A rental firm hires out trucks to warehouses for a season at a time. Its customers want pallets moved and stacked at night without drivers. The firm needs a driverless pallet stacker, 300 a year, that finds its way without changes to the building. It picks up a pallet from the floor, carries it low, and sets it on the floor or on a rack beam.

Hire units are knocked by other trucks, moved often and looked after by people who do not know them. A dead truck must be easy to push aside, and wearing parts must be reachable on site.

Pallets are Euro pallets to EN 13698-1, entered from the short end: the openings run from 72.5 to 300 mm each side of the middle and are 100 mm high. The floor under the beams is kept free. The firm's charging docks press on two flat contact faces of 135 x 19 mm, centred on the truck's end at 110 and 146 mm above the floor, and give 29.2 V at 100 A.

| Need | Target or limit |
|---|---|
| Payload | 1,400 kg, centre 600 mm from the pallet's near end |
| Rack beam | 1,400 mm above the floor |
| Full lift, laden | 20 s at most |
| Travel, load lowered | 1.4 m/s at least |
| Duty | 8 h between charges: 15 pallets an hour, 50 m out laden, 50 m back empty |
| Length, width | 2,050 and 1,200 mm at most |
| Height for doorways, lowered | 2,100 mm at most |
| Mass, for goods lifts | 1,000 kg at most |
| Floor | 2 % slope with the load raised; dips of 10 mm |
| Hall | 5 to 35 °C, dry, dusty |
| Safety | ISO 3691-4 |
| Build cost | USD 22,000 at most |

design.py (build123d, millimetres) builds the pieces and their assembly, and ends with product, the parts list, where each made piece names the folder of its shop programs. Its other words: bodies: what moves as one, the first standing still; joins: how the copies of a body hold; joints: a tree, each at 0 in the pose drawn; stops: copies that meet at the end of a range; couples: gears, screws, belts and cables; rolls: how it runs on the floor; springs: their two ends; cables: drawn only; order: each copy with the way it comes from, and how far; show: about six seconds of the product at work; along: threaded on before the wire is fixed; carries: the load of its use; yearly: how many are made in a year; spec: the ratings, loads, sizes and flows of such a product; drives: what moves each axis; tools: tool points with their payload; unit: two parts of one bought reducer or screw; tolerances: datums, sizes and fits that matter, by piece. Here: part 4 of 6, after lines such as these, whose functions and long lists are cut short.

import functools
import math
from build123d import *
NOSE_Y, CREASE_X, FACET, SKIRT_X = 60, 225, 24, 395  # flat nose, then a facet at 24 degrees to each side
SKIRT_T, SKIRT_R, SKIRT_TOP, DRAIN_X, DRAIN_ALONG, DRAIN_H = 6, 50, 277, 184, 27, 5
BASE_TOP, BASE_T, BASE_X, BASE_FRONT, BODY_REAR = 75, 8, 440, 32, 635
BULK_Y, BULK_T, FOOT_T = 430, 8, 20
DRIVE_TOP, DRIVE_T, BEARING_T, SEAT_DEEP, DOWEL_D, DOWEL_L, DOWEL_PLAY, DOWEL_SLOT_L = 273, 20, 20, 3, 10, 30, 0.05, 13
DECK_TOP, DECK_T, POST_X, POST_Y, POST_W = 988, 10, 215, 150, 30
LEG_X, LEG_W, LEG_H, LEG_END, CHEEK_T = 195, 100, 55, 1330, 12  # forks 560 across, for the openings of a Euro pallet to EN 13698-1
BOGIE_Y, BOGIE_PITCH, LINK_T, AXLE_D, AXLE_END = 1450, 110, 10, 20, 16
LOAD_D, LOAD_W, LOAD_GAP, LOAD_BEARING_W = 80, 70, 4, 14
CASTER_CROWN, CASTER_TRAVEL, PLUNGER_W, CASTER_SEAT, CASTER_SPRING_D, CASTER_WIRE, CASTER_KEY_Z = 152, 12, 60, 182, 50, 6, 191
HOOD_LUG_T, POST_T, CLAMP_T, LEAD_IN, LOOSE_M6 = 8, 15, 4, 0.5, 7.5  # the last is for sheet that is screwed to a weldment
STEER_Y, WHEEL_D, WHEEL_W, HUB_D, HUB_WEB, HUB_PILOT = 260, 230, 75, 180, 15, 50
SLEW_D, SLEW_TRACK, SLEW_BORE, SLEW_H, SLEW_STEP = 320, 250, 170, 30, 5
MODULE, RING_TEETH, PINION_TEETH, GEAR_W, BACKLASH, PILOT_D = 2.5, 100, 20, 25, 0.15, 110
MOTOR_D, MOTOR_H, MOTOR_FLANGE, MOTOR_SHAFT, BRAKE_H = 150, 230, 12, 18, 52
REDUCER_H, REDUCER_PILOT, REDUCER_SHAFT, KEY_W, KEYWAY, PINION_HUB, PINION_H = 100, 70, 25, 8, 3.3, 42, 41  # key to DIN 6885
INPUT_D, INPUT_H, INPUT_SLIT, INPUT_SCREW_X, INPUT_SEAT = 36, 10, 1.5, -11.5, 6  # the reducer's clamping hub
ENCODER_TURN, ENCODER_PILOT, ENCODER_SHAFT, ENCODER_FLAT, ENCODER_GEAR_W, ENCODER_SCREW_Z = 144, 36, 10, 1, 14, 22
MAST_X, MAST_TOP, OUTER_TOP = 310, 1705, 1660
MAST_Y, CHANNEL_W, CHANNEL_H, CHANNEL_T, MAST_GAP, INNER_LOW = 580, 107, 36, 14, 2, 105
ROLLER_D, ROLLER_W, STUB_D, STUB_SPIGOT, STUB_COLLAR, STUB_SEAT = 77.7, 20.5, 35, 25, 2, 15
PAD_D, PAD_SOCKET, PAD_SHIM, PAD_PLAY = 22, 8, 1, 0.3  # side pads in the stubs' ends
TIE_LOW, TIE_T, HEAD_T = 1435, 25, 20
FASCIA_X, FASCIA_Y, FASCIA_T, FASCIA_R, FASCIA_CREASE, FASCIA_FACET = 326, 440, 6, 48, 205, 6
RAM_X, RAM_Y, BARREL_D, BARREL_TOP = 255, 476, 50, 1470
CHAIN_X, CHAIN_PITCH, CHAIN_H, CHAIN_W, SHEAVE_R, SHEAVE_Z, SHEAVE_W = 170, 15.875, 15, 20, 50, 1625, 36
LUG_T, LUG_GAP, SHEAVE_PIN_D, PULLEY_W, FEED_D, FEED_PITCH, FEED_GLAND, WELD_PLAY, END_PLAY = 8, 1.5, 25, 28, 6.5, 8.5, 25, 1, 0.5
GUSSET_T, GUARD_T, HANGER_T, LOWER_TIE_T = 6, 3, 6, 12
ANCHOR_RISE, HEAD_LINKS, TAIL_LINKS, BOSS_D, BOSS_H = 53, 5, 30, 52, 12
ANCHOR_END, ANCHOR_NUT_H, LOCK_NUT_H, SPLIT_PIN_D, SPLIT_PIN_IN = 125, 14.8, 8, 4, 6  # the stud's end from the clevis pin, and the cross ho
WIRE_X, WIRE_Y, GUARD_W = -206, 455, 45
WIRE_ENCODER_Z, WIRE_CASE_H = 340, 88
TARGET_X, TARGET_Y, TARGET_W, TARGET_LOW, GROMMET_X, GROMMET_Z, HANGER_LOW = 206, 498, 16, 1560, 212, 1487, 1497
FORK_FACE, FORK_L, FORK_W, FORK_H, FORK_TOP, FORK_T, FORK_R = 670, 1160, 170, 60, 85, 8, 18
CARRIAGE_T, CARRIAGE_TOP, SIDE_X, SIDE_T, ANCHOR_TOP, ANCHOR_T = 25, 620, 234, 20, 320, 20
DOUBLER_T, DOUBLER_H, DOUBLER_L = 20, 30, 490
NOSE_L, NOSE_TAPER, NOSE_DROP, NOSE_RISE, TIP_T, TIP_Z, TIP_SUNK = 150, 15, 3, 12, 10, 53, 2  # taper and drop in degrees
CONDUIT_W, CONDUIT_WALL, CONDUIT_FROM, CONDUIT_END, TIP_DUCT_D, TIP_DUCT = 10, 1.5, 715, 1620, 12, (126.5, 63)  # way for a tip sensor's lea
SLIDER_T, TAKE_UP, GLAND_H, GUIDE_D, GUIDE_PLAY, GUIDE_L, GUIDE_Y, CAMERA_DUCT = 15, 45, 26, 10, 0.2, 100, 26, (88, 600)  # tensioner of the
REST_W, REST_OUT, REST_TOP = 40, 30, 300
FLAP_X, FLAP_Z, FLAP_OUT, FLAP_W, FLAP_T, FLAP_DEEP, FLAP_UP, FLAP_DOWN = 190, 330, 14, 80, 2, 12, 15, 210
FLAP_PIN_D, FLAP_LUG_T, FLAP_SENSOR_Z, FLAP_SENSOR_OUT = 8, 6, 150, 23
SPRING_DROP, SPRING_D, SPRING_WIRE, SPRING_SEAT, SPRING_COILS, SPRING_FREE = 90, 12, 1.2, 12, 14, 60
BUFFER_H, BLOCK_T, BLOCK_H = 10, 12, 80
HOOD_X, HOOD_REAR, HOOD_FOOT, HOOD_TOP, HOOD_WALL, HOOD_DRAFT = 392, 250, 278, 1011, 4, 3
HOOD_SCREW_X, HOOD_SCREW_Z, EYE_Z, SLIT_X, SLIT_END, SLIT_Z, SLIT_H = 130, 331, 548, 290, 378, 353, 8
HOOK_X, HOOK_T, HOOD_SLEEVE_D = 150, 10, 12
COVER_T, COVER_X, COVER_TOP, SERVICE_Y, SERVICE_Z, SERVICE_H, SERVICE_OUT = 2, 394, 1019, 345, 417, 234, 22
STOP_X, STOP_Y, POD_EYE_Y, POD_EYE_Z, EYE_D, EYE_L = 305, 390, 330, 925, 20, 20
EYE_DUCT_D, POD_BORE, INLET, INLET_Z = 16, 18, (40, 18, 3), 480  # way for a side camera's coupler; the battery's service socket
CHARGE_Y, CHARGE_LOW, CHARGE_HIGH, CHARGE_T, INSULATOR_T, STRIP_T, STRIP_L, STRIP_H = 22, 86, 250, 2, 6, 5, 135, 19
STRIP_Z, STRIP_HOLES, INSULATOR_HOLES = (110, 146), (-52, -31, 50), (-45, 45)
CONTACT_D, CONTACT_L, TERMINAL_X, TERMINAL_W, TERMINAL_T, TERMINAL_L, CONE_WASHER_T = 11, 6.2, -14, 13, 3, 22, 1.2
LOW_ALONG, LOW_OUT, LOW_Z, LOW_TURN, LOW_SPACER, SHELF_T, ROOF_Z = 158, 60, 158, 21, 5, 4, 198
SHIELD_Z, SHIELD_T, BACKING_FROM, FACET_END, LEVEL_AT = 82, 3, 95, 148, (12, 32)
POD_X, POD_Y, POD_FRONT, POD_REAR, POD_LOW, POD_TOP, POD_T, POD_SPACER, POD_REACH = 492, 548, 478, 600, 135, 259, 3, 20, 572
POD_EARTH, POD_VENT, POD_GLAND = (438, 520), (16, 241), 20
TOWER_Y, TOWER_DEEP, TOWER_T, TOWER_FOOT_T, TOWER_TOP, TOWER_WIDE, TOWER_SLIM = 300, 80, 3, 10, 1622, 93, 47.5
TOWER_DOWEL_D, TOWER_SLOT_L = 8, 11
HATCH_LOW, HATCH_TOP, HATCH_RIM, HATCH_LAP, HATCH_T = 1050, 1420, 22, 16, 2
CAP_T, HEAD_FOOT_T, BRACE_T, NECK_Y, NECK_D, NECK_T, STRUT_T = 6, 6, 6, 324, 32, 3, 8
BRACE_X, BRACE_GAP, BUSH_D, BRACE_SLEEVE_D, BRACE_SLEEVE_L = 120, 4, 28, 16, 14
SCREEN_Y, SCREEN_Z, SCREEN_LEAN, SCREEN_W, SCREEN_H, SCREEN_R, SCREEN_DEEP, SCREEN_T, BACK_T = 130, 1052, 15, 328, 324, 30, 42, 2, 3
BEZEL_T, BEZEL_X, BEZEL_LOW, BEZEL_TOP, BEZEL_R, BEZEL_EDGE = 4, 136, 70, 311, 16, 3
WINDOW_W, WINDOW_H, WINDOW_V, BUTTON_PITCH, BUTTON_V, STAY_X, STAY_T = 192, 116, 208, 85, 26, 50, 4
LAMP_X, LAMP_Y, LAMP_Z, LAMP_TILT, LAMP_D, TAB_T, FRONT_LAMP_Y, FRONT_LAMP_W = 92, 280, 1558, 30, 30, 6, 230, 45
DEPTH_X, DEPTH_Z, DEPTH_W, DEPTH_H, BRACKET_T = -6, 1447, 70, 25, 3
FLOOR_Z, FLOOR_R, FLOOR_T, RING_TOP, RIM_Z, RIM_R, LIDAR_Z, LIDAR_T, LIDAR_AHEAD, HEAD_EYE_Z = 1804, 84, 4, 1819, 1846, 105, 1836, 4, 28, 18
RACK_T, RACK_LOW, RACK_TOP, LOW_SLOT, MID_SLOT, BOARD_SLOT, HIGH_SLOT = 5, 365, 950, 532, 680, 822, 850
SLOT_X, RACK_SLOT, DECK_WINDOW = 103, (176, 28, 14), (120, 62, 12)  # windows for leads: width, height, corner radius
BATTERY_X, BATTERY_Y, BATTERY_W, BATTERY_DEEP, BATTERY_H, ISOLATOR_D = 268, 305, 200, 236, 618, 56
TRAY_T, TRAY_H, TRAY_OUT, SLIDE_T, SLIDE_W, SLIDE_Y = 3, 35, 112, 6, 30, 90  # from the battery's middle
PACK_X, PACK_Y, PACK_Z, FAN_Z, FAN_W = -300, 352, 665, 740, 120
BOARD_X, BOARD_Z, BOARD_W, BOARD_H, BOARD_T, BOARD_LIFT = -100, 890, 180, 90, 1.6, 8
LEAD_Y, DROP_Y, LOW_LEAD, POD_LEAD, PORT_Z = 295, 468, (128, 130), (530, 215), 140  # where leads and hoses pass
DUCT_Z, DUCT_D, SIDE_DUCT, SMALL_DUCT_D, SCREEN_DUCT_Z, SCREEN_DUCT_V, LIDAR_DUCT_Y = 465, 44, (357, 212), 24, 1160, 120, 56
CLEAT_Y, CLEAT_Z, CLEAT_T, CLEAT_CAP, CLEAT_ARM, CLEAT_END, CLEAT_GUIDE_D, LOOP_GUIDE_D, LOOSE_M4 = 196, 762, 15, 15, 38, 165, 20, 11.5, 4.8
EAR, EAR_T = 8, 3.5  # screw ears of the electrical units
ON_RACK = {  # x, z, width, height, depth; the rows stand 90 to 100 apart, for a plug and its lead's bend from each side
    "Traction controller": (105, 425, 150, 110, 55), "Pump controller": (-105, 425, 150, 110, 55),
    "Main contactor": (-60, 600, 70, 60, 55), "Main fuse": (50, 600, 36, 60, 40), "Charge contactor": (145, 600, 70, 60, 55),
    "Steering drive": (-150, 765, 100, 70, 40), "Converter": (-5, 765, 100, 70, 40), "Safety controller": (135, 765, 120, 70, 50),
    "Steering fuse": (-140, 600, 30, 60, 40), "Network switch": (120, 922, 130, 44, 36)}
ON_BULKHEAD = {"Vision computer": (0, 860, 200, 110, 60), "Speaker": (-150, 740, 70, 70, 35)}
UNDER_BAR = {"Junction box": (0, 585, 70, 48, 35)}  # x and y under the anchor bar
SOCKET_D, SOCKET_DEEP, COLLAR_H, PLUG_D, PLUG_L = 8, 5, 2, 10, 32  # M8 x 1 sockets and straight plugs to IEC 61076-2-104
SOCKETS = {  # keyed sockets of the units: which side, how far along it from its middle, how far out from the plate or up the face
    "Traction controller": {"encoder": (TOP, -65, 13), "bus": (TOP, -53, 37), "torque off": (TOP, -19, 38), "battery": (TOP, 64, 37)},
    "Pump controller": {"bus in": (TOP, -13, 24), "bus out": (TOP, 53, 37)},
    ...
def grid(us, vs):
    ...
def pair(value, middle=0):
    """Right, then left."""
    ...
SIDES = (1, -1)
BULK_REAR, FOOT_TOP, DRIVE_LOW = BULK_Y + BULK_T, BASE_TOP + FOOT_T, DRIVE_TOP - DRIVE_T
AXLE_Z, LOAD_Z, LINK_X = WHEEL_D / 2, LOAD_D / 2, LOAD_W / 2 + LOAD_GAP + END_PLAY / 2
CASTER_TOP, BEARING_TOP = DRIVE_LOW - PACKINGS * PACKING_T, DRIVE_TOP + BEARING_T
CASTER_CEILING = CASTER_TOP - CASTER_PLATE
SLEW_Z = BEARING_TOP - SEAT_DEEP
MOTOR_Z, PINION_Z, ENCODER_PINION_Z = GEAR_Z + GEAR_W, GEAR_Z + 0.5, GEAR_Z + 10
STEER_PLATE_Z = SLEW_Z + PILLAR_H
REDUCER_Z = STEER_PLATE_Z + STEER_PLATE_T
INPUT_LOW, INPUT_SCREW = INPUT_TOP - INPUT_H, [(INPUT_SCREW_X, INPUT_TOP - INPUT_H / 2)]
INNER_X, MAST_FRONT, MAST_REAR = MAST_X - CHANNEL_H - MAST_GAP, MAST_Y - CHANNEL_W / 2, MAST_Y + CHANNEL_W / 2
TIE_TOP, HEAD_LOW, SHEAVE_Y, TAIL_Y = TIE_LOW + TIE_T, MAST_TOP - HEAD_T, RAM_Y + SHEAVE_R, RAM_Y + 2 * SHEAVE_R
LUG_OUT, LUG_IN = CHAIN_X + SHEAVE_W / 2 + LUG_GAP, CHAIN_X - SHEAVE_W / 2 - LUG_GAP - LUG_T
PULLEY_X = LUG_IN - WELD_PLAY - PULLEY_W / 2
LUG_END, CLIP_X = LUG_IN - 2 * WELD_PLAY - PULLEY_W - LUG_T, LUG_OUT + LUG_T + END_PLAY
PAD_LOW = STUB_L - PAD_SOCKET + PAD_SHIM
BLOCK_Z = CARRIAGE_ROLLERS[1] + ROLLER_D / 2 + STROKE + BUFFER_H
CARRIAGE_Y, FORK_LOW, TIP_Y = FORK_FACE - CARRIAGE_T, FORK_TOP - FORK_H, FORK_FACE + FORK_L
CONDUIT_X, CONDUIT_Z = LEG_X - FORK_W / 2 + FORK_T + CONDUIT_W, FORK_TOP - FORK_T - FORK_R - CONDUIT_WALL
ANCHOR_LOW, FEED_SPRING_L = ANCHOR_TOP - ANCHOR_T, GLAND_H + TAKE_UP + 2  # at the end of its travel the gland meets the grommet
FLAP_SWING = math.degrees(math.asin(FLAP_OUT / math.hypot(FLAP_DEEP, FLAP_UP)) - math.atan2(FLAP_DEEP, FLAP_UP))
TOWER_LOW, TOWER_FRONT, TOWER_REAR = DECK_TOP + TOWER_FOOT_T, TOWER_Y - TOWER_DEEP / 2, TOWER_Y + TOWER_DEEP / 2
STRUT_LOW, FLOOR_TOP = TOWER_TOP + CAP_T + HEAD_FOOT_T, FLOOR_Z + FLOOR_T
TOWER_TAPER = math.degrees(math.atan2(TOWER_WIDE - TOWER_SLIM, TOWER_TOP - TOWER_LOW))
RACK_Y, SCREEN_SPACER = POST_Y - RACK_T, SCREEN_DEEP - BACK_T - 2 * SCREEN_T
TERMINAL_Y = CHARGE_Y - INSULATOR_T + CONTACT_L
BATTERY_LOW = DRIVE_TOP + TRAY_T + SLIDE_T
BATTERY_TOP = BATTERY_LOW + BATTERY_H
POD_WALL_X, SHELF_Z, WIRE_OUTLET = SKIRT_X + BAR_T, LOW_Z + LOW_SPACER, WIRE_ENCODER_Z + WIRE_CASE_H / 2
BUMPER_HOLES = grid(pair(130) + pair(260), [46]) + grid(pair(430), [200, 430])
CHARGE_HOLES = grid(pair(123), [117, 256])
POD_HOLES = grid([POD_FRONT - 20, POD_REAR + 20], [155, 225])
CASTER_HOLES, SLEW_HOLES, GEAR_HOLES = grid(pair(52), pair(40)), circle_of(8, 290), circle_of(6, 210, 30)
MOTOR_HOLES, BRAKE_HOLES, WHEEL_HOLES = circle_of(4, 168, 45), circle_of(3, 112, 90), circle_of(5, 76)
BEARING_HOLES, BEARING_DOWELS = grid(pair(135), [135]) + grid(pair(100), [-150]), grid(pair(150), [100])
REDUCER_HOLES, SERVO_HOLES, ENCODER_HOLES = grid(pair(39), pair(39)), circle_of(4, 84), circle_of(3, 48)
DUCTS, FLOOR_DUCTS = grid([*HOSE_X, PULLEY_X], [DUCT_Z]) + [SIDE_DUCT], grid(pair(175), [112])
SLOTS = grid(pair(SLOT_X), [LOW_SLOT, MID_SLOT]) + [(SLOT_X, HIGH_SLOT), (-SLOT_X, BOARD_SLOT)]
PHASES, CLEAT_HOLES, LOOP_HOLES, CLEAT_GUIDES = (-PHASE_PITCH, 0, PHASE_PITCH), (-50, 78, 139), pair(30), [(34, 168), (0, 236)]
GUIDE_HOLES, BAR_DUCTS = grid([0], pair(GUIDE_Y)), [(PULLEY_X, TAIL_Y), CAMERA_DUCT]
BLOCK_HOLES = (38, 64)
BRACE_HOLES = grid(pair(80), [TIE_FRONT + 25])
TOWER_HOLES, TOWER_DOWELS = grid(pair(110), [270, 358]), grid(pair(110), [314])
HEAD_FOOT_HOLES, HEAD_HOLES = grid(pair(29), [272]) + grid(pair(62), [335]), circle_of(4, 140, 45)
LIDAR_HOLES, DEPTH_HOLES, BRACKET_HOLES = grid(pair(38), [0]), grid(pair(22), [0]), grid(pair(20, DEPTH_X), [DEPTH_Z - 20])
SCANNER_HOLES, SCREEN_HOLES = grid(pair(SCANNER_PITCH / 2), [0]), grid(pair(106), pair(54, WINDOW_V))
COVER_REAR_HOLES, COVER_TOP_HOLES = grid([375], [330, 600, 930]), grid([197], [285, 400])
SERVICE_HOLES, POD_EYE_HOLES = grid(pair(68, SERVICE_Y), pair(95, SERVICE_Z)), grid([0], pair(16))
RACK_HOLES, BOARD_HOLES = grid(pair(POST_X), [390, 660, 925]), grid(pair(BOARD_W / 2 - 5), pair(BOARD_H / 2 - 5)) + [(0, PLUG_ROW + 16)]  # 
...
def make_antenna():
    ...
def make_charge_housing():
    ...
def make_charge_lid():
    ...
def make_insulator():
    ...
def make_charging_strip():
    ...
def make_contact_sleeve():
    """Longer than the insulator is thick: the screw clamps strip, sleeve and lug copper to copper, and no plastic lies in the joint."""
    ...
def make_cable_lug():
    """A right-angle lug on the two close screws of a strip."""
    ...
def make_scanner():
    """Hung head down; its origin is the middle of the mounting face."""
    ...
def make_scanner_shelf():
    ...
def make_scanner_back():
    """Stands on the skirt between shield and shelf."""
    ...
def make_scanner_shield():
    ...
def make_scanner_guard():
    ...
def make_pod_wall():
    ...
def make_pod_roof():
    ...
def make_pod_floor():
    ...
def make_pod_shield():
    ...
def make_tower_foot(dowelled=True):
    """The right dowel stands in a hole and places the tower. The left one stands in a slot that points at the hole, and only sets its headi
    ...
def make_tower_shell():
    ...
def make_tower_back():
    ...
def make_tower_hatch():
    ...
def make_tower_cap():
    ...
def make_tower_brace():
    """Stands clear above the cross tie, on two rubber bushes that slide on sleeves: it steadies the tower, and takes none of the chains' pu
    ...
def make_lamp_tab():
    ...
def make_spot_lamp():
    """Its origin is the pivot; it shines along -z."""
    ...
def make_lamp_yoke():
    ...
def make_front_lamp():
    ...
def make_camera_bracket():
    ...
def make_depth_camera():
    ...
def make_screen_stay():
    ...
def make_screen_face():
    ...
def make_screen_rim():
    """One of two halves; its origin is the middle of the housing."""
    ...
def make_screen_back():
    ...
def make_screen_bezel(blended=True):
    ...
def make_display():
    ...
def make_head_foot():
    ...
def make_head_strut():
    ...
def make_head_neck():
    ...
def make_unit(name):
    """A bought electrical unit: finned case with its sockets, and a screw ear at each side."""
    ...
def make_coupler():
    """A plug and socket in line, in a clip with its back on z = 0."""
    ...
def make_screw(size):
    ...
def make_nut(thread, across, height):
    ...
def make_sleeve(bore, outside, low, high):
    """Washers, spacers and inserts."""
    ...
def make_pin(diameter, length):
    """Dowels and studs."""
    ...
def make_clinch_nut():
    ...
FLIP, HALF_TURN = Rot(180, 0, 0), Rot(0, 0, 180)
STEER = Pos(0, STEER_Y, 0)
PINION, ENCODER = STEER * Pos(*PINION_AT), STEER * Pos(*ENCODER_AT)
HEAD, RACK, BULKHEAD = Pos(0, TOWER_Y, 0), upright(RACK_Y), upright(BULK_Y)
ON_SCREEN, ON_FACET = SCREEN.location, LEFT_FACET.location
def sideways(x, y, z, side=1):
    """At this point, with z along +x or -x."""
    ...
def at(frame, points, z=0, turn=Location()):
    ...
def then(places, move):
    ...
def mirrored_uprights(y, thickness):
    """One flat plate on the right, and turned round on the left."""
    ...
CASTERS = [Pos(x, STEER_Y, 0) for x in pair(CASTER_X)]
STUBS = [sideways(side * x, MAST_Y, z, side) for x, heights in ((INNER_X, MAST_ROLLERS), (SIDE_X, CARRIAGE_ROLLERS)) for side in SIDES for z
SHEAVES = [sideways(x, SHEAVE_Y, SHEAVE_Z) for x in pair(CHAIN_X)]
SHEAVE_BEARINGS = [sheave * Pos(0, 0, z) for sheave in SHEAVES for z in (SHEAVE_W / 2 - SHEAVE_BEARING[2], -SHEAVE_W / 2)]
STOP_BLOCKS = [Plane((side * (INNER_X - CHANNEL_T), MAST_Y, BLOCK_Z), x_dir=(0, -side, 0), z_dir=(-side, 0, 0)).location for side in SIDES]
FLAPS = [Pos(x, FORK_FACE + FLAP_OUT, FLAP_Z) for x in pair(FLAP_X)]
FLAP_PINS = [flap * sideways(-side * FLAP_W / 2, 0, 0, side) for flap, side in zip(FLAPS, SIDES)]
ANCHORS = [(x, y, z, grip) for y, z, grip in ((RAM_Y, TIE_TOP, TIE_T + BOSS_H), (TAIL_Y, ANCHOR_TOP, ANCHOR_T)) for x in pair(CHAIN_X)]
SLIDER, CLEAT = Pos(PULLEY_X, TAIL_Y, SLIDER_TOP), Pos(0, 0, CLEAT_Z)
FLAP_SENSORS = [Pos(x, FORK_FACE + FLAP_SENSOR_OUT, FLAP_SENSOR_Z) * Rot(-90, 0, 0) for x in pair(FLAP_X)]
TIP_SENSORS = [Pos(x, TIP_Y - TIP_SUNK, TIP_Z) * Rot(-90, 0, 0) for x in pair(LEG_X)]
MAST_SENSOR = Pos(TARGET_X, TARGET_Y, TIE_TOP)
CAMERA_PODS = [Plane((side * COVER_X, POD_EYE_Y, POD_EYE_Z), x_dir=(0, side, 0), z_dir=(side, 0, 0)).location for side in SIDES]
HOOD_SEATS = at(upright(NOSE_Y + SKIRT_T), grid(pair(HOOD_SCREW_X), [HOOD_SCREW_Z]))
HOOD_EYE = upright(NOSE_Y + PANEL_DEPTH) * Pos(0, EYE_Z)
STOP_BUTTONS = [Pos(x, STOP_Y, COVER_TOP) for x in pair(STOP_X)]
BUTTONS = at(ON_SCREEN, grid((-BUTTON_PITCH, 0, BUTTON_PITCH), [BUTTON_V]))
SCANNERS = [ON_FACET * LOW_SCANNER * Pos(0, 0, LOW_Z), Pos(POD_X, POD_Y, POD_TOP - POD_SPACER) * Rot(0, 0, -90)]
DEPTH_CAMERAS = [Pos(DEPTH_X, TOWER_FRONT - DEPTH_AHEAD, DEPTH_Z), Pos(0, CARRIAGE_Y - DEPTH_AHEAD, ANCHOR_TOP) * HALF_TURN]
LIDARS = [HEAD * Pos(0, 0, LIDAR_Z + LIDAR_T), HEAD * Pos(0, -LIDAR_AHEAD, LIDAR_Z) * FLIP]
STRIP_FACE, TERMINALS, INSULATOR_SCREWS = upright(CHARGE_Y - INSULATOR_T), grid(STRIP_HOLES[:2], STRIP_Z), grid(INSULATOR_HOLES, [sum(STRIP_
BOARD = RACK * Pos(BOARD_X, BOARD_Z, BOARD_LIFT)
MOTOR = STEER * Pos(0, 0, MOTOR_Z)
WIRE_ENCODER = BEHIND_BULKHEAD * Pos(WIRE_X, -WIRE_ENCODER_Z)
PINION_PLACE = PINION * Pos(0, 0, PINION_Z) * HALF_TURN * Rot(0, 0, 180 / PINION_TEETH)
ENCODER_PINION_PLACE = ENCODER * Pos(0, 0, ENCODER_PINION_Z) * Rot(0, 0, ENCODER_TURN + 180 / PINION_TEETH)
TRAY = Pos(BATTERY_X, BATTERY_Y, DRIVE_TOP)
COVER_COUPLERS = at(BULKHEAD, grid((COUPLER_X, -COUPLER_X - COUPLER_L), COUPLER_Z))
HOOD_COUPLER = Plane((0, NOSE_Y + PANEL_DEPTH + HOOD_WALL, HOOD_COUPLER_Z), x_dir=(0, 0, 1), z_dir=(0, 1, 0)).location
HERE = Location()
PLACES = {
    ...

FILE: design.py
    "Gusset": mirrored_uprights(FASCIA_Y + 8, GUSSET_T),
    "Grommet": at(upright(FASCIA_Y + 8), grid(pair(GROMMET_X), [GROMMET_Z])) + at(ON_FACET * upright(-SKIRT_T) * Rot(0, 180, 0), [(-LOW_LEAD[0], LOW_LEAD[1])]),
    "Bulkhead grommet": at(upright(BULK_REAR), DUCTS),
    "Floor grommet": at(HERE, FLOOR_DUCTS, DRIVE_LOW),
    "Feed gland": [Pos(PULLEY_X, RAM_Y, TIE_TOP), SLIDER],
    "Drop grommet": at(HERE, grid(pair(GROMMET_X), [DROP_Y]), TIE_LOW),
    "Carriage grommet": at(HERE, BAR_DUCTS, ANCHOR_LOW),
    "Lidar grommet": [HEAD * Pos(0, LIDAR_DUCT_Y, LIDAR_Z)],
    "Deck grommet": [Pos(0, TOWER_Y, DECK_TOP - DECK_T)],
    "Slot grommet": at(upright(POST_Y), SLOTS),
    "Cover grommet": then(CAMERA_PODS, FLIP),
    "Cable gland": at(lengthwise(SKIRT_X), [POD_LEAD], turn=FLIP),
    "Wire guard": [Pos(WIRE_X, BULK_REAR, WIRE_ENCODER_Z + 70)],
    "Mast head": [Pos(0, 0, HEAD_LOW)],
    "Fascia": [HERE],
    "Lower tie": [upright(MAST_FRONT)],
    "Sheave lug": [lengthwise(x) * Pos(SHEAVE_Y, SHEAVE_Z) for x in (LUG_OUT, LUG_IN, LUG_END, -LUG_OUT - LUG_T, -LUG_IN - LUG_T)],
    "Wire hanger": [upright(WIRE_Y + HANGER_T / 2) * Pos(WIRE_X, 0)],
    "Sensor target": [Pos(TARGET_X, TARGET_Y, TARGET_LOW)],
    "Roller stub": STUBS,
    "Roller race": then(STUBS, Pos(0, 0, STUB_COLLAR)),
    "Mast roller": then(STUBS, Pos(0, 0, STUB_COLLAR)),
    "Roller circlip": then(STUBS, Pos(0, 0, STUB_COLLAR + STUB_SEAT)),
    "Pad shim": then(STUBS, Pos(0, 0, PAD_LOW - PAD_SHIM)),
    "Side pad": then(STUBS, Pos(0, 0, PAD_LOW)),
    "Sheave": SHEAVES,
    "Sheave bearing inner": SHEAVE_BEARINGS,
    "Sheave bearing outer": SHEAVE_BEARINGS,
    "Sheave spacer": [sheave * Pos(0, 0, z) for sheave in SHEAVES for z in (SHEAVE_W / 2, -SHEAVE_W / 2 - LUG_GAP)],
    "Long sheave pin": [sideways(LUG_END, SHEAVE_Y, SHEAVE_Z)],
    "Short sheave pin": [sideways(-LUG_IN, SHEAVE_Y, SHEAVE_Z, -1)],
    "Pin circlip": [sideways(side * CLIP_X, SHEAVE_Y, SHEAVE_Z, side) for side in SIDES],
    "Cable pulley": [sideways(PULLEY_X, SHEAVE_Y, SHEAVE_Z)],
    "Chain head": [Pos(x, y, z + ANCHOR_RISE) for x, y, z, _ in ANCHORS[:2]],
    "Chain tail": [Pos(x, y, z + ANCHOR_RISE) for x, y, z, _ in ANCHORS[2:]],
    "Anchor boss": at(HERE, grid(pair(CHAIN_X), [RAM_Y]), TIE_LOW, FLIP),
    "Anchor nut": [Pos(x, y, z + rise) for x, y, z, grip in ANCHORS for rise in (0, -grip - ANCHOR_NUT_H)],
    "Lock nut": [Pos(x, y, z - grip - ANCHOR_NUT_H - LOCK_NUT_H) for x, y, z, grip in ANCHORS],
    "Split pin": [upright(y) * Pos(x, z + ANCHOR_RISE - ANCHOR_END + SPLIT_PIN_IN) for x, y, z, _ in ANCHORS],
    "Cylinder barrel": at(HERE, grid(pair(RAM_X), [RAM_Y]))[:1] + [Pos(-RAM_X, RAM_Y) * HALF_TURN],
    "Piston rod": at(HERE, grid(pair(RAM_X), [RAM_Y])),
    "Stop block": STOP_BLOCKS,
    "Buffer": [Pos(x, MAST_Y, z) for reach, z in ((INNER_X - CHANNEL_T - BLOCK_T / 2, BLOCK_Z - BUFFER_H), (SIDE_X - SIDE_T / 2, FOOT_TOP)) for x in pair(reach)],
    "Wire encoder": [WIRE_ENCODER],
    "Mast sensor": [MAST_SENSOR],
    "Carriage plate": [upright(FORK_FACE)],
    "Pallet rest": [Pos(x, FORK_FACE + REST_OUT / 2, FORK_LOW) for leg in pair(LEG_X) for x in pair((FORK_W + REST_W) / 2, leg)],
    "Roller plate": [lengthwise(SIDE_X - SIDE_T), lengthwise(-SIDE_X)],
    "Anchor bar": [Pos(0, 0, ANCHOR_LOW)],
    "Feed slider": [SLIDER * Pos(0, 0, -SLIDER_T)],
    "Feed spring": at(SLIDER, GUIDE_HOLES),
    "Slider guide": at(SLIDER, GUIDE_HOLES, FEED_SPRING_L, FLIP),
    "Fork": [Pos(x, FORK_FACE, FORK_TOP) for x in pair(LEG_X)],
    "Fork doubler": [Pos(x, FORK_FACE, FORK_LOW + DOUBLER_H / 2) for leg in pair(LEG_X) for x in pair(FORK_W / 2 - FORK_T - DOUBLER_T / 2, leg)],
    "Fork nose": [Pos(x, TIP_Y - NOSE_L, FORK_TOP - FORK_T) for x in pair(LEG_X)],
    "Conduit": [upright(CONDUIT_END) * Pos(x, CONDUIT_Z) * Rot(0, 0, turn) for x, turn in zip(pair(CONDUIT_X), (90, 0))],
    "Tip plate": at(upright(TIP_Y), grid(pair(LEG_X), [0])),
    "Flap": then(FLAPS, Rot(FLAP_SWING, 0, 0)),
    "Flap stud": then(FLAPS, Rot(FLAP_SWING, 0, 0) * Pos(0, FLAP_DEEP + FLAP_T, -SPRING_DROP - 2) * Rot(90, 0, 0)),
    "Flap lug": [flap * lengthwise(x) for flap in FLAPS for x in pair(FLAP_W / 2 - FLAP_T - WELD_PLAY / 2 - FLAP_LUG_T / 2, -FLAP_LUG_T / 2)],
    "Flap pin": FLAP_PINS,
    "Flap clip": then(FLAP_PINS, Pos(0, 0, FLAP_W + END_PLAY)),
    "Flap spring": [Pos(x, FORK_FACE - SPRING_SEAT, FLAP_Z - SPRING_DROP) * Rot(-90, 0, 0) for x in pair(FLAP_X)],
    "Flap sensor": FLAP_SENSORS,
    "Tip sensor": TIP_SENSORS,
    "Sensor nut": then(FLAP_SENSORS, Pos(0, 0, -FLAP_SENSOR_OUT - CARRIAGE_T - 4)) + then(TIP_SENSORS, Pos(0, 0, TIP_SUNK - TIP_T - 4)) + [MAST_SENSOR * Pos(0, 0, -4 - TIE_T)],
    **{name: [Pos(x, y, ANCHOR_LOW) * FLIP] for name, (x, y, *_) in UNDER_BAR.items()},
    "Hood": [HERE],
    "Hood hook": [lengthwise(x - HOOK_T / 2) for x in pair(HOOK_X)],
    "Hood washer": at(upright(NOSE_Y), grid(pair(HOOD_SCREW_X), [HOOD_SCREW_Z])),
    "Hood spacer": HOOD_SEATS,
    "Hood sleeve": HOOD_SEATS,
    "Eye bezel": [HOOD_EYE],
    "Fisheye camera": [HOOD_EYE * Pos(0, 0, -1), *then(CAMERA_PODS, Pos(0, 0, 10 + EYE_L)), HEAD * upright(-92) * Pos(0, HEAD_EYE_Z)],
    "Camera pod": CAMERA_PODS,
    "Right cover": [HERE],
    "Left cover": [HERE],
    "Service cover": [lengthwise(COVER_X) * Pos(SERVICE_Y, SERVICE_Z)],
    "Clinch nut": at(lengthwise(COVER_X - COVER_T), SERVICE_HOLES, turn=FLIP) + at(upright(TOWER_FRONT + TOWER_T), BRACKET_HOLES, turn=FLIP),
    "Stop button": STOP_BUTTONS,
    "Start button": BUTTONS[:1],
    "Push button": BUTTONS[1:2],
    "Power button": BUTTONS[2:],
    "Coupler": [*COVER_COUPLERS, HOOD_COUPLER],
    "Antenna": [Pos(0, ANTENNA_Y, DECK_TOP)],
    "Panel nut": then(STOP_BUTTONS + BUTTONS, Pos(0, 0, -COVER_T - 5)) + [Pos(0, ANTENNA_Y, DECK_TOP - DECK_T - 5)],
    "Charge housing": [HERE],
    "Charge lid": [LID.location],
    "Insulator": [upright(CHARGE_Y)],
    "Charging strip": at(STRIP_FACE, grid([0], STRIP_Z)),
    "Strip washer": at(upright(CHARGE_Y), grid(STRIP_HOLES[2:], STRIP_Z), turn=FLIP),
    "Strip nut": at(upright(CHARGE_Y + 1), grid(STRIP_HOLES[2:], STRIP_Z), turn=FLIP),
    "Contact sleeve": at(STRIP_FACE, TERMINALS, turn=FLIP),
    "Cable lug": at(upright(TERMINAL_Y), grid([0], STRIP_Z), turn=FLIP),
    "Lug washer": at(upright(TERMINAL_Y + TERMINAL_T), TERMINALS, turn=FLIP),
    "Lug nut": at(upright(TERMINAL_Y + TERMINAL_T + CONE_WASHER_T), TERMINALS, turn=FLIP),
    "Insulator nut": at(upright(CHARGE_Y + CHARGE_T), INSULATOR_SCREWS, turn=FLIP),
    "Safety scanner": SCANNERS,
    "Scanner shelf": [ON_FACET * Pos(0, 0, SHELF_Z)],
    "Scanner back": [ON_FACET * upright(SHELF_T)],
    "Scanner shield": [ON_FACET * Pos(0, 0, SHIELD_Z)],
    "Scanner spacer": at(SCANNERS[0], SCANNER_HOLES),
    "Scanner guard": [ON_FACET * Pos(0, 0, ROOF_Z)],
    "Pod wall": [HERE],
    "Pod roof": [Pos(0, 0, POD_TOP)],
    "Pod floor": [Pos(0, 0, POD_LOW - POD_T)],
    "Pod shield": [Pos(0, 0, 155)],
    "Pod spacer": at(SCANNERS[1], SCANNER_HOLES),
    "Tower foot": [Pos(0, 0, DECK_TOP)],
    "Tower dowel": at(HERE, TOWER_DOWELS, DECK_TOP - DECK_T),
    "Tower shell": [HERE],
    "Tower grommet": at(upright(TOWER_FRONT + TOWER_T), TOWER_FRONT_LEADS)
    + [Pos(side * tower_half(z), LEAD_Y, z) * Rot(0, side * (90 - TOWER_TAPER), 0) * Pos(0, 0, -TOWER_T) for side in SIDES for z in TOWER_SIDE_LEADS],
    "Screen grommet": [upright(TOWER_FRONT + TOWER_T) * Pos(0, SCREEN_DUCT_Z), ON_SCREEN * Pos(0, SCREEN_DUCT_V, -SCREEN_DEEP)],
    "Tower back": [upright(TOWER_REAR + TOWER_T)],
    "Tower hatch": [upright(TOWER_REAR + TOWER_T + HATCH_T)],
    "Tower cap": [Pos(0, 0, TOWER_TOP)],
    "Tower brace": [Pos(0, 0, TIE_TOP + BRACE_GAP)],
    "Brace bush": at(HERE, BRACE_HOLES, TIE_TOP + BRACE_GAP),
    "Brace sleeve": at(HERE, BRACE_HOLES, TIE_TOP),
    "Brace washer": at(HERE, BRACE_HOLES, TIE_LOW, FLIP),
    "Brace nut": at(HERE, BRACE_HOLES, TIE_LOW - 1.6, FLIP),
    "Lamp tab": mirrored_uprights(LAMP_Y, TAB_T),
    "Spot lamp": [Pos(side * LAMP_X, LAMP_Y + LAMP_D / 2, LAMP_Z) * Rot(0, -side * LAMP_TILT, 0) for side in SIDES],
    "Lamp yoke": [Pos(0, 0, LAMP_Z)],
    "Front lamp": [Pos(0, FRONT_LAMP_Y, LAMP_Z) * Rot(-LAMP_TILT, 0, 0)],
    "Camera bracket": [Pos(DEPTH_X, TOWER_FRONT, DEPTH_Z)],
    "Depth camera": DEPTH_CAMERAS,
    "Screen stay": [lengthwise(x - STAY_T / 2) for x in pair(STAY_X)],
    "Screen back": [ON_SCREEN * Pos(0, 0, -SCREEN_DEEP)],
    "Screen rim": [ON_SCREEN * Pos(0, SCREEN_H / 2, BACK_T - SCREEN_DEEP) * turn for turn in (HERE, HALF_TURN)],
    "Screen face": [ON_SCREEN * Pos(0, 0, -SCREEN_T)],
    "Screen bezel": [ON_SCREEN],
    "Display": [ON_SCREEN],
    "Screen spacer": at(ON_SCREEN, SCREEN_HOLES, BACK_T - SCREEN_DEEP),
    "Head foot": [Pos(0, 0, TOWER_TOP + CAP_T)],
    "Head strut": mirrored_uprights(TOWER_Y + STRUT_T / 2, STRUT_T),
    "Head neck": [Pos(0, NECK_Y, STRUT_LOW)],
    "Neck liner": [Pos(0, NECK_Y)],
    "Head floor": [HEAD * Pos(0, 0, FLOOR_Z)],
    "Light ring": [HEAD],
    "LED strip": [HEAD * Pos(0, 0, FLOOR_TOP)],
    "Head bowl": [HEAD],
    "Head cap": [HEAD],
    "Cap insert": at(HEAD, HEAD_HOLES, LIDAR_Z + LIDAR_T, FLIP),
    "Lidar post": at(HEAD, HEAD_HOLES, FLOOR_TOP),
    "Lidar plate": [HEAD * Pos(0, 0, LIDAR_Z)],
    "Lidar": LIDARS,
    "Lidar dome": LIDARS,
    "Controller plate": [upright(RACK_Y + RACK_T)],
    "Lead cleat": [CLEAT],
    "Cleat cap": [CLEAT],
    "Loop cap": [CLEAT],
    **{name: [RACK * Pos(x, z)] for name, (x, z, *_) in ON_RACK.items()},
    **{name: [BULKHEAD * Pos(x, z)] for name, (x, z, *_) in ON_BULKHEAD.items()},
    "IO board": [BOARD],
    "Board post": at(BOARD, BOARD_HOLES, -BOARD_LIFT),
    "Fan": [BULKHEAD * Pos(0, FAN_Z)],
    "Battery": [Pos(BATTERY_X, BATTERY_Y, BATTERY_LOW)],
    "Power pack": [Pos(PACK_X, PACK_Y, PACK_Z)],
}
PLUGGED = [(unit, name) for unit in SOCKETS for name in SOCKETS[unit]]

PLACES["Plug"] = [PLACES[unit][0] * socket_plane(unit, name).offset(COLLAR_H).location for unit, name in PLUGGED]

SCREWS = {
    "Bumper screw": ("ISO7380 M6x14", at(HERE, BUMPER_HOLES, BASE_TOP)),
    "Pivot screw": ("ISO4026 M6x20", [Pos(x, BOGIE_Y, LOAD_Z + AXLE_D / 2 + 20) for leg in pair(LEG_X) for x in pair((LEG_W + CHEEK_T) / 2, leg)]),
    "Caster screw": ("ISO4762 M12x25", [place for caster in CASTERS for place in at(caster, CASTER_HOLES, CASTER_CEILING, FLIP)]),
    "Bearing screw": ("ISO4762 M12x35", at(STEER, BEARING_HOLES, BEARING_TOP)),
    "Slew screw": ("ISO4762 M10x35", at(STEER, SLEW_HOLES, SLEW_Z + SLEW_H - 11)),
    "Gear screw": ("ISO4762 M10x70", at(STEER, GEAR_HOLES, MOTOR_Z)),
    "Wheel screw": ("ISO4762 M10x25", at(STEER * AXLE.location, WHEEL_HOLES, -WHEEL_W / 2, FLIP)),
    "Motor screw": ("ISO4762 M8x30", at(MOTOR, MOTOR_HOLES, MOTOR_FLANGE)),
    "Brake screw": ("ISO4762 M6x60", at(MOTOR, BRAKE_HOLES, MOTOR_H + BRAKE_H)),
    "Motor encoder screw": ("ISO4762 M4x10", at(MOTOR, grid(pair(36), [0]), MOTOR_H + BRAKE_H + EAR_T)),
    "Pillar screw": ("ISO4762 M10x100", then(PLACES["Pillar washer"], Pos(0, 0, 2))),
    "Reducer screw": ("ISO4762 M6x20", at(PINION, REDUCER_HOLES, REDUCER_Z + 10)),
    "Servo screw": ("ISO4762 M5x16", at(PINION, SERVO_HOLES, REDUCER_Z + REDUCER_H + 8)),
    "Hub screw": ("ISO4762 M4x16", at(PINION * Pos(0, 0, REDUCER_Z) * upright(-INPUT_SEAT), INPUT_SCREW)),
    "Angle encoder screw": ("ISO4762 M4x16", at(ENCODER, ENCODER_HOLES, STEER_PLATE_Z, FLIP)),
    "Pinion screw": ("ISO4026 M6x6", [PINION_PLACE * sideways(REDUCER_SHAFT / 2 + KEYWAY - 0.3 + 6, 0, GEAR_W + 9)]),
    "Encoder pinion screw": ("ISO4026 M4x8", [ENCODER_PINION_PLACE * sideways(ENCODER_SHAFT / 2 - ENCODER_FLAT + 8, 0, ENCODER_SCREW_Z)]),
    "Barrel screw": ("ISO4026 M8x25", at(upright(RAM_Y - BARREL_D / 2 - 25), grid(pair(RAM_X), [TIE_LOW + TIE_T / 2]))),
    "Rod screw": ("ISO7380 M10x40", at(HERE, grid(pair(RAM_X), [RAM_Y]), MAST_TOP)),
    "Block screw": ("ISO4762 M10x25", [place for frame in STOP_BLOCKS for place in at(frame, grid([0], BLOCK_HOLES), BLOCK_T)]),
    "Wire encoder screw": ("ISO4762 M4x10", at(WIRE_ENCODER, WIRE_HOLES, EAR_T)),
    "Junction screw": ("ISO4762 M4x10", at(HERE, unit_holes(UNDER_BAR), ANCHOR_LOW - EAR_T, FLIP)),
    "Pallet camera screw": ("ISO4762 M4x25", at(DEPTH_CAMERAS[1], DEPTH_HOLES, -ANCHOR_T, FLIP)),
    "Hood screw": ("ISO7380 M8x16", then(PLACES["Hood washer"], Pos(0, 0, 2))),
    "Cover rear screw": ("ISO7380 M6x10", at(upright(BULK_REAR + COVER_T), both(COVER_REAR_HOLES), turn=FLIP)),
    "Cover top screw": ("ISO7380 M6x10", at(HERE, both(COVER_TOP_HOLES), DECK_TOP + COVER_T)),
    "Service screw": ("ISO7380 M5x8", at(lengthwise(COVER_X + COVER_T), SERVICE_HOLES)),
    "Camera pod screw": ("ISO7380 M3x8", [place for pod in CAMERA_PODS for place in at(pod, POD_EYE_HOLES, -COVER_T, FLIP)]),
    "Charge housing screw": ("ISO7380 M6x8", at(upright(NOSE_Y - CHARGE_T), CHARGE_HOLES)),
    "Strip screw": ("ISO10642 M5x20", at(STRIP_FACE, grid(STRIP_HOLES[2:], STRIP_Z), STRIP_T)),
    "Terminal screw": ("ISO10642 M5x25", at(STRIP_FACE, TERMINALS, STRIP_T)),
    "Insulator screw": ("ISO7380 M4x12", at(STRIP_FACE, INSULATOR_SCREWS)),
    "Low scanner screw": ("ISO4762 M5x16", at(SCANNERS[0], SCANNER_HOLES, LOW_SPACER + SHELF_T)),
    "Level screw": ("ISO4026 M4x25", at(SCANNERS[0], [LEVEL_AT], 25)),
    "Earth screw": ("ISO4762 M5x8", at(HERE, [POD_EARTH], POD_TOP + POD_T)),
    "Pod scanner screw": ("ISO7380 M5x30", at(SCANNERS[1], SCANNER_HOLES, POD_SPACER + POD_T)),
    "Pod screw": ("ISO4762 M6x16", at(lengthwise(POD_WALL_X + POD_T), POD_HOLES)),
    "Tower screw": ("ISO7380 M10x20", at(HERE, TOWER_HOLES, TOWER_LOW)),
    "Hatch screw": ("ISO7380 M4x6", at(PLACES["Tower hatch"][0], hatch_holes(), turn=FLIP)),
    "Brace screw": ("ISO7380 M8x50", at(HERE, BRACE_HOLES, TIE_TOP + BRACE_SLEEVE_L)),
    "Lamp screw": ("ISO7380 M6x16", at(upright(LAMP_Y - TAB_T), grid(pair(LAMP_X), [LAMP_Z]))),
    "Yoke screw": ("ISO7380 M5x10", [sideways(side * (FRONT_LAMP_W / 2 + BRACKET_T), FRONT_LAMP_Y, LAMP_Z, side) for side in SIDES]),
    "Aim screw": ("ISO7380 M4x12", at(upright(LAMP_Y - TAB_T), both([SPOT_LOCK_AT]))
                  + [Pos(0, 0, LAMP_Z) * sideways(side * (FRONT_LAMP_W / 2 + BRACKET_T), *FRONT_LOCK_AT, side) for side in SIDES]),
    "Depth camera screw": ("ISO7380 M4x8", at(DEPTH_CAMERAS[0], DEPTH_HOLES, -BRACKET_T, FLIP)),
    "Bracket screw": ("ISO7380 M5x10", at(upright(TOWER_FRONT - BRACKET_T), BRACKET_HOLES)),
    "Bezel screw": ("ISO7380 M4x16", at(ON_SCREEN, SCREEN_HOLES, BEZEL_T)),
    "Screen screw": ("ISO7380 M4x10", at(ON_SCREEN, SCREEN_HOLES, -SCREEN_DEEP, FLIP)),
    "Head foot screw": ("ISO4762 M5x12", at(HERE, HEAD_FOOT_HOLES, STRUT_LOW)),
    "Head screw": ("ISO4762 M4x45", at(HEAD, HEAD_HOLES, FLOOR_Z, FLIP)),
    "Lidar screw": ("ISO4762 M3x6", [place for lidar in LIDARS for place in at(lidar, LIDAR_HOLES, 2)]),
    "Plate screw": ("ISO4762 M6x14", at(RACK, RACK_HOLES)),
    "Unit screw": ("ISO4762 M4x8", at(RACK, unit_holes(ON_RACK), EAR_T)),
    "Cleat screw": ("ISO4762 M4x65", at(upright(CLEAT_Y + CLEAT_CAP), grid(CLEAT_HOLES, [CLEAT_Z + CLEAT_T / 2]), turn=FLIP)),
    "Loop screw": ("ISO4762 M4x30", at(upright(STEER_Y + CLEAT_CAP), grid(LOOP_HOLES, [CLEAT_Z + CLEAT_T / 2]), turn=FLIP)),
    "Bulkhead unit screw": ("ISO4762 M4x10", at(BULKHEAD, unit_holes(ON_BULKHEAD), EAR_T)),
    "Board screw": ("ISO4762 M3x6", at(BOARD, BOARD_HOLES, BOARD_T)),
    "Fan screw": ("ISO4762 M4x30", at(BULKHEAD, shifted(FAN_HOLES, (0, FAN_Z)), 25)),
    "Slide screw": ("ISO10642 M5x20", at(TRAY, SLIDE_HOLES, TRAY_T + SLIDE_T - 0.5)),
    "Clamp screw": ("ISO4762 M8x12", at(BULKHEAD, [(BATTERY_X + u, BATTERY_TOP + CLAMP_RISE) for u in CLAMP_HOLES], CLAMP_T)),
    "Battery screw": ("ISO4762 M8x16", at(PLACES["Battery clamp"][0], grid(CLAMP_HOLES, [-CLAMP_REACH]), CLAMP_T)),
    "Pack screw": ("ISO4762 M8x16", at(BULKHEAD, shifted(PACK_HOLES, (PACK_X, PACK_Z)), 8)),
}
PLACES.update({name: places for name, (_, places) in SCREWS.items()})


def copies(name, piece):
    return [place * piece for place in PLACES[name]]


def screws(name):
    return copies(name, make_screw(SCREWS[name][0]))


if __name__ == "__main__":
    assembly = Compound(children=[
        *copies("Base plate", make_base_plate()),  # Base plate
        *copies("Skirt", make_skirt()),  # Skirt
        *copies("Side bar", make_side_bar()),  # Side bar
        *copies("Foot plate", make_foot_plate()),  # Foot plate
        *copies("Bulkhead", make_bulkhead()),  # Bulkhead
        *copies("Drive plate", make_drive_plate()),  # Drive plate
        *copies("Bearing plate", make_bearing_plate()),  # Bearing plate
        *copies("Bearing dowel", make_pin(DOWEL_D, DOWEL_L)),  # Bearing dowel
        *copies("Steering stop", make_steering_stop()),  # Steering stop
        *copies("Deck", make_deck()),  # Deck
        *copies("Post", make_post()),  # Post
        *copies("Mast wing", make_mast_wing()),  # Mast wing
        *copies("Hood lug", make_hood_lug()),  # Hood lug
        *copies("Battery tray", make_battery_tray()),  # Battery tray
        *copies("Slide strip", make_slide_strip()),  # Slide strip
        *copies("Battery clamp", make_battery_clamp()),  # Battery clamp
        *copies("Leg", make_leg()),  # Leg
        *copies("Leg tie", make_leg_tie()),  # Leg tie
        *copies("Leg haunch", make_leg_haunch()),  # Leg haunch
        *copies("Leg cheek", make_leg_cheek()),  # Leg cheek
        *copies("Bogie link", make_bogie_link()),  # Bogie link
        *copies("Load axle", make_load_axle()),  # Load axle
        *copies("Load roller", make_load_roller()),  # Load roller
        *copies("Load bearing inner", make_load_bearing(True)),  # Load bearing inner
        *copies("Load bearing outer", make_load_bearing(False)),  # Load bearing outer
        *copies("Bearing spacer", make_bearing_spacer()),  # Bearing spacer
        *copies("Axle spacer", make_sleeve(AXLE_D + 0.2, 27, 0, LOAD_GAP)),  # Axle spacer
        *copies("Bogie pivot", make_bogie_pivot()),  # Bogie pivot
        *copies("Bumper rail", make_bumper_rail()),  # Bumper rail
        *copies("Safety edge", make_safety_edge()),  # Safety edge
        *copies("Caster packing", make_caster_packing()),  # Caster packing
        *copies("Caster mount", make_caster_mount()),  # Caster mount
        *copies("Caster plunger", make_caster_plunger()),  # Caster plunger
        *copies("Caster spring", make_sleeve(CASTER_SPRING_D - 2 * CASTER_WIRE, CASTER_SPRING_D, 0, CASTER_CEILING - CASTER_SEAT)),  # Caster spring
        *copies("Caster fork", make_caster_fork()),  # Caster fork
        *copies("Caster wheel", make_caster_wheel()),  # Caster wheel
        *copies("Gear case", make_gear_case()),  # Gear case
        *copies("Input pinion", make_input_pinion()),  # Input pinion
        *copies("Lay shaft", make_lay_shaft()),  # Lay shaft
        *copies("Wheel shaft", make_wheel_shaft()),  # Wheel shaft
        *copies("Wheel centre", make_wheel_centre()),  # Wheel centre
        *copies("Drive tyre", make_drive_tyre()),  # Drive tyre
        *copies("Slewing ring outer", make_slew_outer()),  # Slewing ring outer
        *copies("Slewing ring inner", make_slew_inner()),  # Slewing ring inner
        *copies("Ring gear", make_ring_gear()),  # Ring gear
        *copies("Steering pinion", make_steering_pinion()),  # Steering pinion
        *copies("Encoder pinion", make_encoder_pinion()),  # Encoder pinion
        *copies("Steering plate", make_steering_plate()),  # Steering plate
        *copies("Pillar", make_pillar()),  # Pillar
        *copies("Pillar washer", make_sleeve(10.5, 20, 0, 2)),  # Pillar washer
        *copies("Traction stator", make_traction_stator()),  # Traction stator
        *copies("Traction rotor", make_traction_rotor()),  # Traction rotor
        *copies("Brake magnet", make_brake_magnet()),  # Brake magnet
        *copies("Brake disc", make_brake_disc()),  # Brake disc
        *copies("Motor encoder", make_motor_encoder()),  # Motor encoder
        *copies("Reducer case", make_reducer_case()),  # Reducer case
        *copies("Planet carrier", make_planet_carrier()),  # Planet carrier
        *copies("Sun gear", make_sun_gear()),  # Sun gear
        *copies("Access plug", make_access_plug()),  # Access plug
        *copies("Steering stator", make_steering_stator()),  # Steering stator
        *copies("Steering rotor", make_steering_rotor()),  # Steering rotor
        *copies("Angle encoder", make_angle_encoder()),  # Angle encoder
        *copies("Encoder shaft", make_encoder_shaft()),  # Encoder shaft
        *copies("Outer rail", make_outer_rail()),  # Outer rail
        *copies("Inner rail", make_inner_rail()),  # Inner rail
        *copies("Cross tie", make_cross_tie()),  # Cross tie
        *copies("Tie rib", make_tie_rib()),  # Tie rib
        *copies("Gusset", make_gusset()),  # Gusset
        *copies("Grommet", make_grommet()),  # Grommet
        *copies("Bulkhead grommet", make_grommet(39, DUCT_D, BULK_T)),  # Bulkhead grommet
        *copies("Floor grommet", make_grommet(39, DUCT_D, DRIVE_T)),  # Floor grommet
        *copies("Feed gland", make_feed_gland()),  # Feed gland
        *copies("Drop grommet", make_grommet(7, 14, TIE_T)),  # Drop grommet
        *copies("Carriage grommet", make_grommet(20, SMALL_DUCT_D, ANCHOR_T)),  # Carriage grommet
        *copies("Lidar grommet", make_grommet(18, SMALL_DUCT_D, LIDAR_T)),  # Lidar grommet
        *copies("Deck grommet", make_window_grommet(DECK_WINDOW, DECK_T)),  # Deck grommet
        *copies("Slot grommet", make_window_grommet(RACK_SLOT, RACK_T)),  # Slot grommet
        *copies("Cover grommet", make_grommet(4.2, EYE_DUCT_D, COVER_T)),  # Cover grommet
        *copies("Cable gland", make_cable_gland()),  # Cable gland
        *copies("Wire guard", make_wire_guard()),  # Wire guard
        *copies("Mast head", make_mast_head()),  # Mast head
        *copies("Fascia", make_fascia()),  # Fascia
        *copies("Lower tie", make_lower_tie()),  # Lower tie
        *copies("Sheave lug", make_sheave_lug()),  # Sheave lug
        *copies("Wire hanger", make_wire_hanger()),  # Wire hanger
        *copies("Sensor target", make_sensor_target()),  # Sensor target
        *copies("Roller stub", make_roller_stub()),  # Roller stub
        *copies("Roller race", make_roller_race()),  # Roller race
        *copies("Mast roller", make_mast_roller()),  # Mast roller
        *copies("Roller circlip", make_circlip(33, 42, 1.5)),  # Roller circlip
        *copies("Pad shim", make_sleeve(15, 21, 0, PAD_SHIM)),  # Pad shim
        *copies("Side pad", make_side_pad()),  # Side pad
        *copies("Sheave", make_sheave()),  # Sheave
        *copies("Sheave bearing inner", make_sheave_bearing(True)),  # Sheave bearing inner
        *copies("Sheave bearing outer", make_sheave_bearing(False)),  # Sheave bearing outer
        *copies("Sheave spacer", make_sleeve(SHEAVE_PIN_D + 0.1, 32, 0, LUG_GAP)),  # Sheave spacer
        *copies("Long sheave pin", make_long_sheave_pin()),  # Long sheave pin
        *copies("Short sheave pin", make_short_sheave_pin()),  # Short sheave pin
        *copies("Pin circlip", make_circlip(23.9, 31, 1.2)),  # Pin circlip
        *copies("Cable pulley", make_cable_pulley()),  # Cable pulley
        *copies("Chain head", make_chain_end(HEAD_LINKS)),  # Chain head
        *copies("Chain tail", make_chain_end(TAIL_LINKS)),  # Chain tail
        *copies("Anchor boss", make_anchor_boss()),  # Anchor boss
        *copies("Anchor nut", make_nut(16, 24, ANCHOR_NUT_H)),  # Anchor nut
        *copies("Lock nut", make_nut(16, 24, LOCK_NUT_H)),  # Lock nut
        *copies("Split pin", make_split_pin()),  # Split pin
        *copies("Cylinder barrel", make_barrel()),  # Cylinder barrel
        *copies("Piston rod", make_piston_rod()),  # Piston rod
        *copies("Stop block", make_stop_block()),  # Stop block
        *copies("Buffer", make_buffer()),  # Buffer
        *copies("Wire encoder", make_wire_encoder()),  # Wire encoder
        *copies("Mast sensor", make_barrel_sensor()),  # Mast sensor
        *copies("Carriage plate", make_carriage_plate()),  # Carriage plate
        *copies("Pallet rest", make_pallet_rest()),  # Pallet rest
        *copies("Roller plate", make_roller_plate()),  # Roller plate
        *copies("Anchor bar", make_anchor_bar()),  # Anchor bar
        *copies("Feed slider", make_feed_slider()),  # Feed slider
        *copies("Feed spring", make_feed_spring()),  # Feed spring
        *copies("Slider guide", make_slider_guide()),  # Slider guide
        *copies("Fork", make_fork()),  # Fork
        *copies("Fork doubler", make_fork_doubler()),  # Fork doubler
        *copies("Fork nose", make_fork_nose()),  # Fork nose
        *copies("Conduit", make_conduit()),  # Conduit
        *copies("Tip plate", make_tip_plate()),  # Tip plate
        *copies("Flap", make_flap()),  # Flap
        *copies("Flap stud", make_pin(5, 12)),  # Flap stud
        *copies("Flap lug", make_flap_lug()),  # Flap lug
        *copies("Flap pin", make_flap_pin()),  # Flap pin
        *copies("Flap clip", make_circlip(6, 12, 0.7)),  # Flap clip
        *copies("Flap spring", make_flap_spring()),  # Flap spring
        *copies("Flap sensor", make_barrel_sensor()),  # Flap sensor
        *copies("Tip sensor", make_barrel_sensor()),  # Tip sensor
        *copies("Sensor nut", make_nut(18, 24, 4)),  # Sensor nut
        *copies("Junction box", make_unit("Junction box")),  # Junction box
        *copies("Hood", make_hood()),  # Hood
        *copies("Hood hook", make_hood_hook()),  # Hood hook
        *copies("Hood washer", make_sleeve(8.4, 24, 0, 2)),  # Hood washer
        *copies("Hood spacer", make_sleeve(HOOD_SLEEVE_D + 0.2, 24, 0, SKIRT_T - HOOD_WALL)),  # Hood spacer
        *copies("Hood sleeve", make_sleeve(8.4, HOOD_SLEEVE_D, 0, SKIRT_T)),  # Hood sleeve
        *copies("Eye bezel", make_eye_bezel()),  # Eye bezel
        *copies("Fisheye camera", make_fisheye_camera()),  # Fisheye camera
        *copies("Camera pod", make_camera_pod()),  # Camera pod
        *copies("Right cover", make_right_cover()),  # Right cover
        *copies("Left cover", make_left_cover()),  # Left cover
        *copies("Service cover", make_service_cover()),  # Service cover
        *copies("Clinch nut", make_clinch_nut()),  # Clinch nut
        *copies("Stop button", make_stop_button()),  # Stop button
        *copies("Start button", make_push_button()),  # Start button
        *copies("Push button", make_push_button()),  # Push button
        *copies("Power button", make_push_button()),  # Power button
        *copies("Coupler", make_coupler()),  # Coupler
        *copies("Antenna", make_antenna()),  # Antenna
        *copies("Panel nut", make_nut(22, 26, 5)),  # Panel nut
        *copies("Charge housing", make_charge_housing()),  # Charge housing
        *copies("Charge lid", make_charge_lid()),  # Charge lid
        *copies("Insulator", make_insulator()),  # Insulator
        *copies("Charging strip", make_charging_strip()),  # Charging strip

        *copies("Strip washer", make_sleeve(5.3, 10, 0, 1)),  # Strip washer
        *copies("Strip nut", make_nut(5, 8, 4.7)),  # Strip nut
        *copies("Contact sleeve", make_contact_sleeve()),  # Contact sleeve
        *copies("Cable lug", make_cable_lug()),  # Cable lug
        *copies("Lug washer", make_sleeve(5.3, 11, 0, CONE_WASHER_T)),  # Lug washer
        *copies("Lug nut", make_nut(5, 8, 4.7)),  # Lug nut
        *copies("Insulator nut", make_nut(4, 7, 3.2)),  # Insulator nut
        *copies("Safety scanner", make_scanner()),  # Safety scanner
        *copies("Scanner shelf", make_scanner_shelf()),  # Scanner shelf
        *copies("Scanner back", make_scanner_back()),  # Scanner back
        *copies("Scanner shield", make_scanner_shield()),  # Scanner shield
        *copies("Scanner spacer", make_sleeve(5.3, 10, 0, LOW_SPACER)),  # Scanner spacer
        *copies("Scanner guard", make_scanner_guard()),  # Scanner guard
        *copies("Pod wall", make_pod_wall()),  # Pod wall
        *copies("Pod roof", make_pod_roof()),  # Pod roof
        *copies("Pod floor", make_pod_floor()),  # Pod floor
        *copies("Pod shield", make_pod_shield()),  # Pod shield
        *copies("Pod spacer", make_sleeve(5.3, 10, 0, POD_SPACER)),  # Pod spacer
        *copies("Tower foot", make_tower_foot()),  # Tower foot
        *copies("Tower dowel", make_pin(TOWER_DOWEL_D, DECK_T + TOWER_FOOT_T)),  # Tower dowel
        *copies("Tower shell", make_tower_shell()),  # Tower shell
        *copies("Tower grommet", make_grommet(11, 14, TOWER_T)),  # Tower grommet
        *copies("Screen grommet", make_grommet(18, SMALL_DUCT_D, TOWER_T)),  # Screen grommet
        *copies("Tower back", make_tower_back()),  # Tower back
        *copies("Tower hatch", make_tower_hatch()),  # Tower hatch
        *copies("Tower cap", make_tower_cap()),  # Tower cap
        *copies("Tower brace", make_tower_brace()),  # Tower brace
        *copies("Brace bush", make_grommet(BRACE_SLEEVE_D, BUSH_D, BRACE_T)),  # Brace bush
        *copies("Brace sleeve", make_sleeve(8.4, BRACE_SLEEVE_D, 0, BRACE_SLEEVE_L)),  # Brace sleeve
        *copies("Brace washer", make_sleeve(8.4, 16, 0, 1.6)),  # Brace washer
        *copies("Brace nut", make_nut(8, 13, 6.8)),  # Brace nut
        *copies("Lamp tab", make_lamp_tab()),  # Lamp tab
        *copies("Spot lamp", make_spot_lamp()),  # Spot lamp
        *copies("Lamp yoke", make_lamp_yoke()),  # Lamp yoke
        *copies("Front lamp", make_front_lamp()),  # Front lamp
        *copies("Camera bracket", make_camera_bracket()),  # Camera bracket
        *copies("Depth camera", make_depth_camera()),  # Depth camera
        *copies("Screen stay", make_screen_stay()),  # Screen stay
        *copies("Screen back", make_screen_back()),  # Screen back
        *copies("Screen rim", make_screen_rim()),  # Screen rim
        *copies("Screen face", make_screen_face()),  # Screen face
        *copies("Screen bezel", make_screen_bezel()),  # Screen bezel
        *copies("Display", make_display()),  # Display
        *copies("Screen spacer", make_nut(4, 7, SCREEN_SPACER)),  # Screen spacer
        *copies("Head foot", make_head_foot()),  # Head foot
        *copies("Head strut", make_head_strut()),  # Head strut
        *copies("Head neck", make_head_neck()),  # Head neck
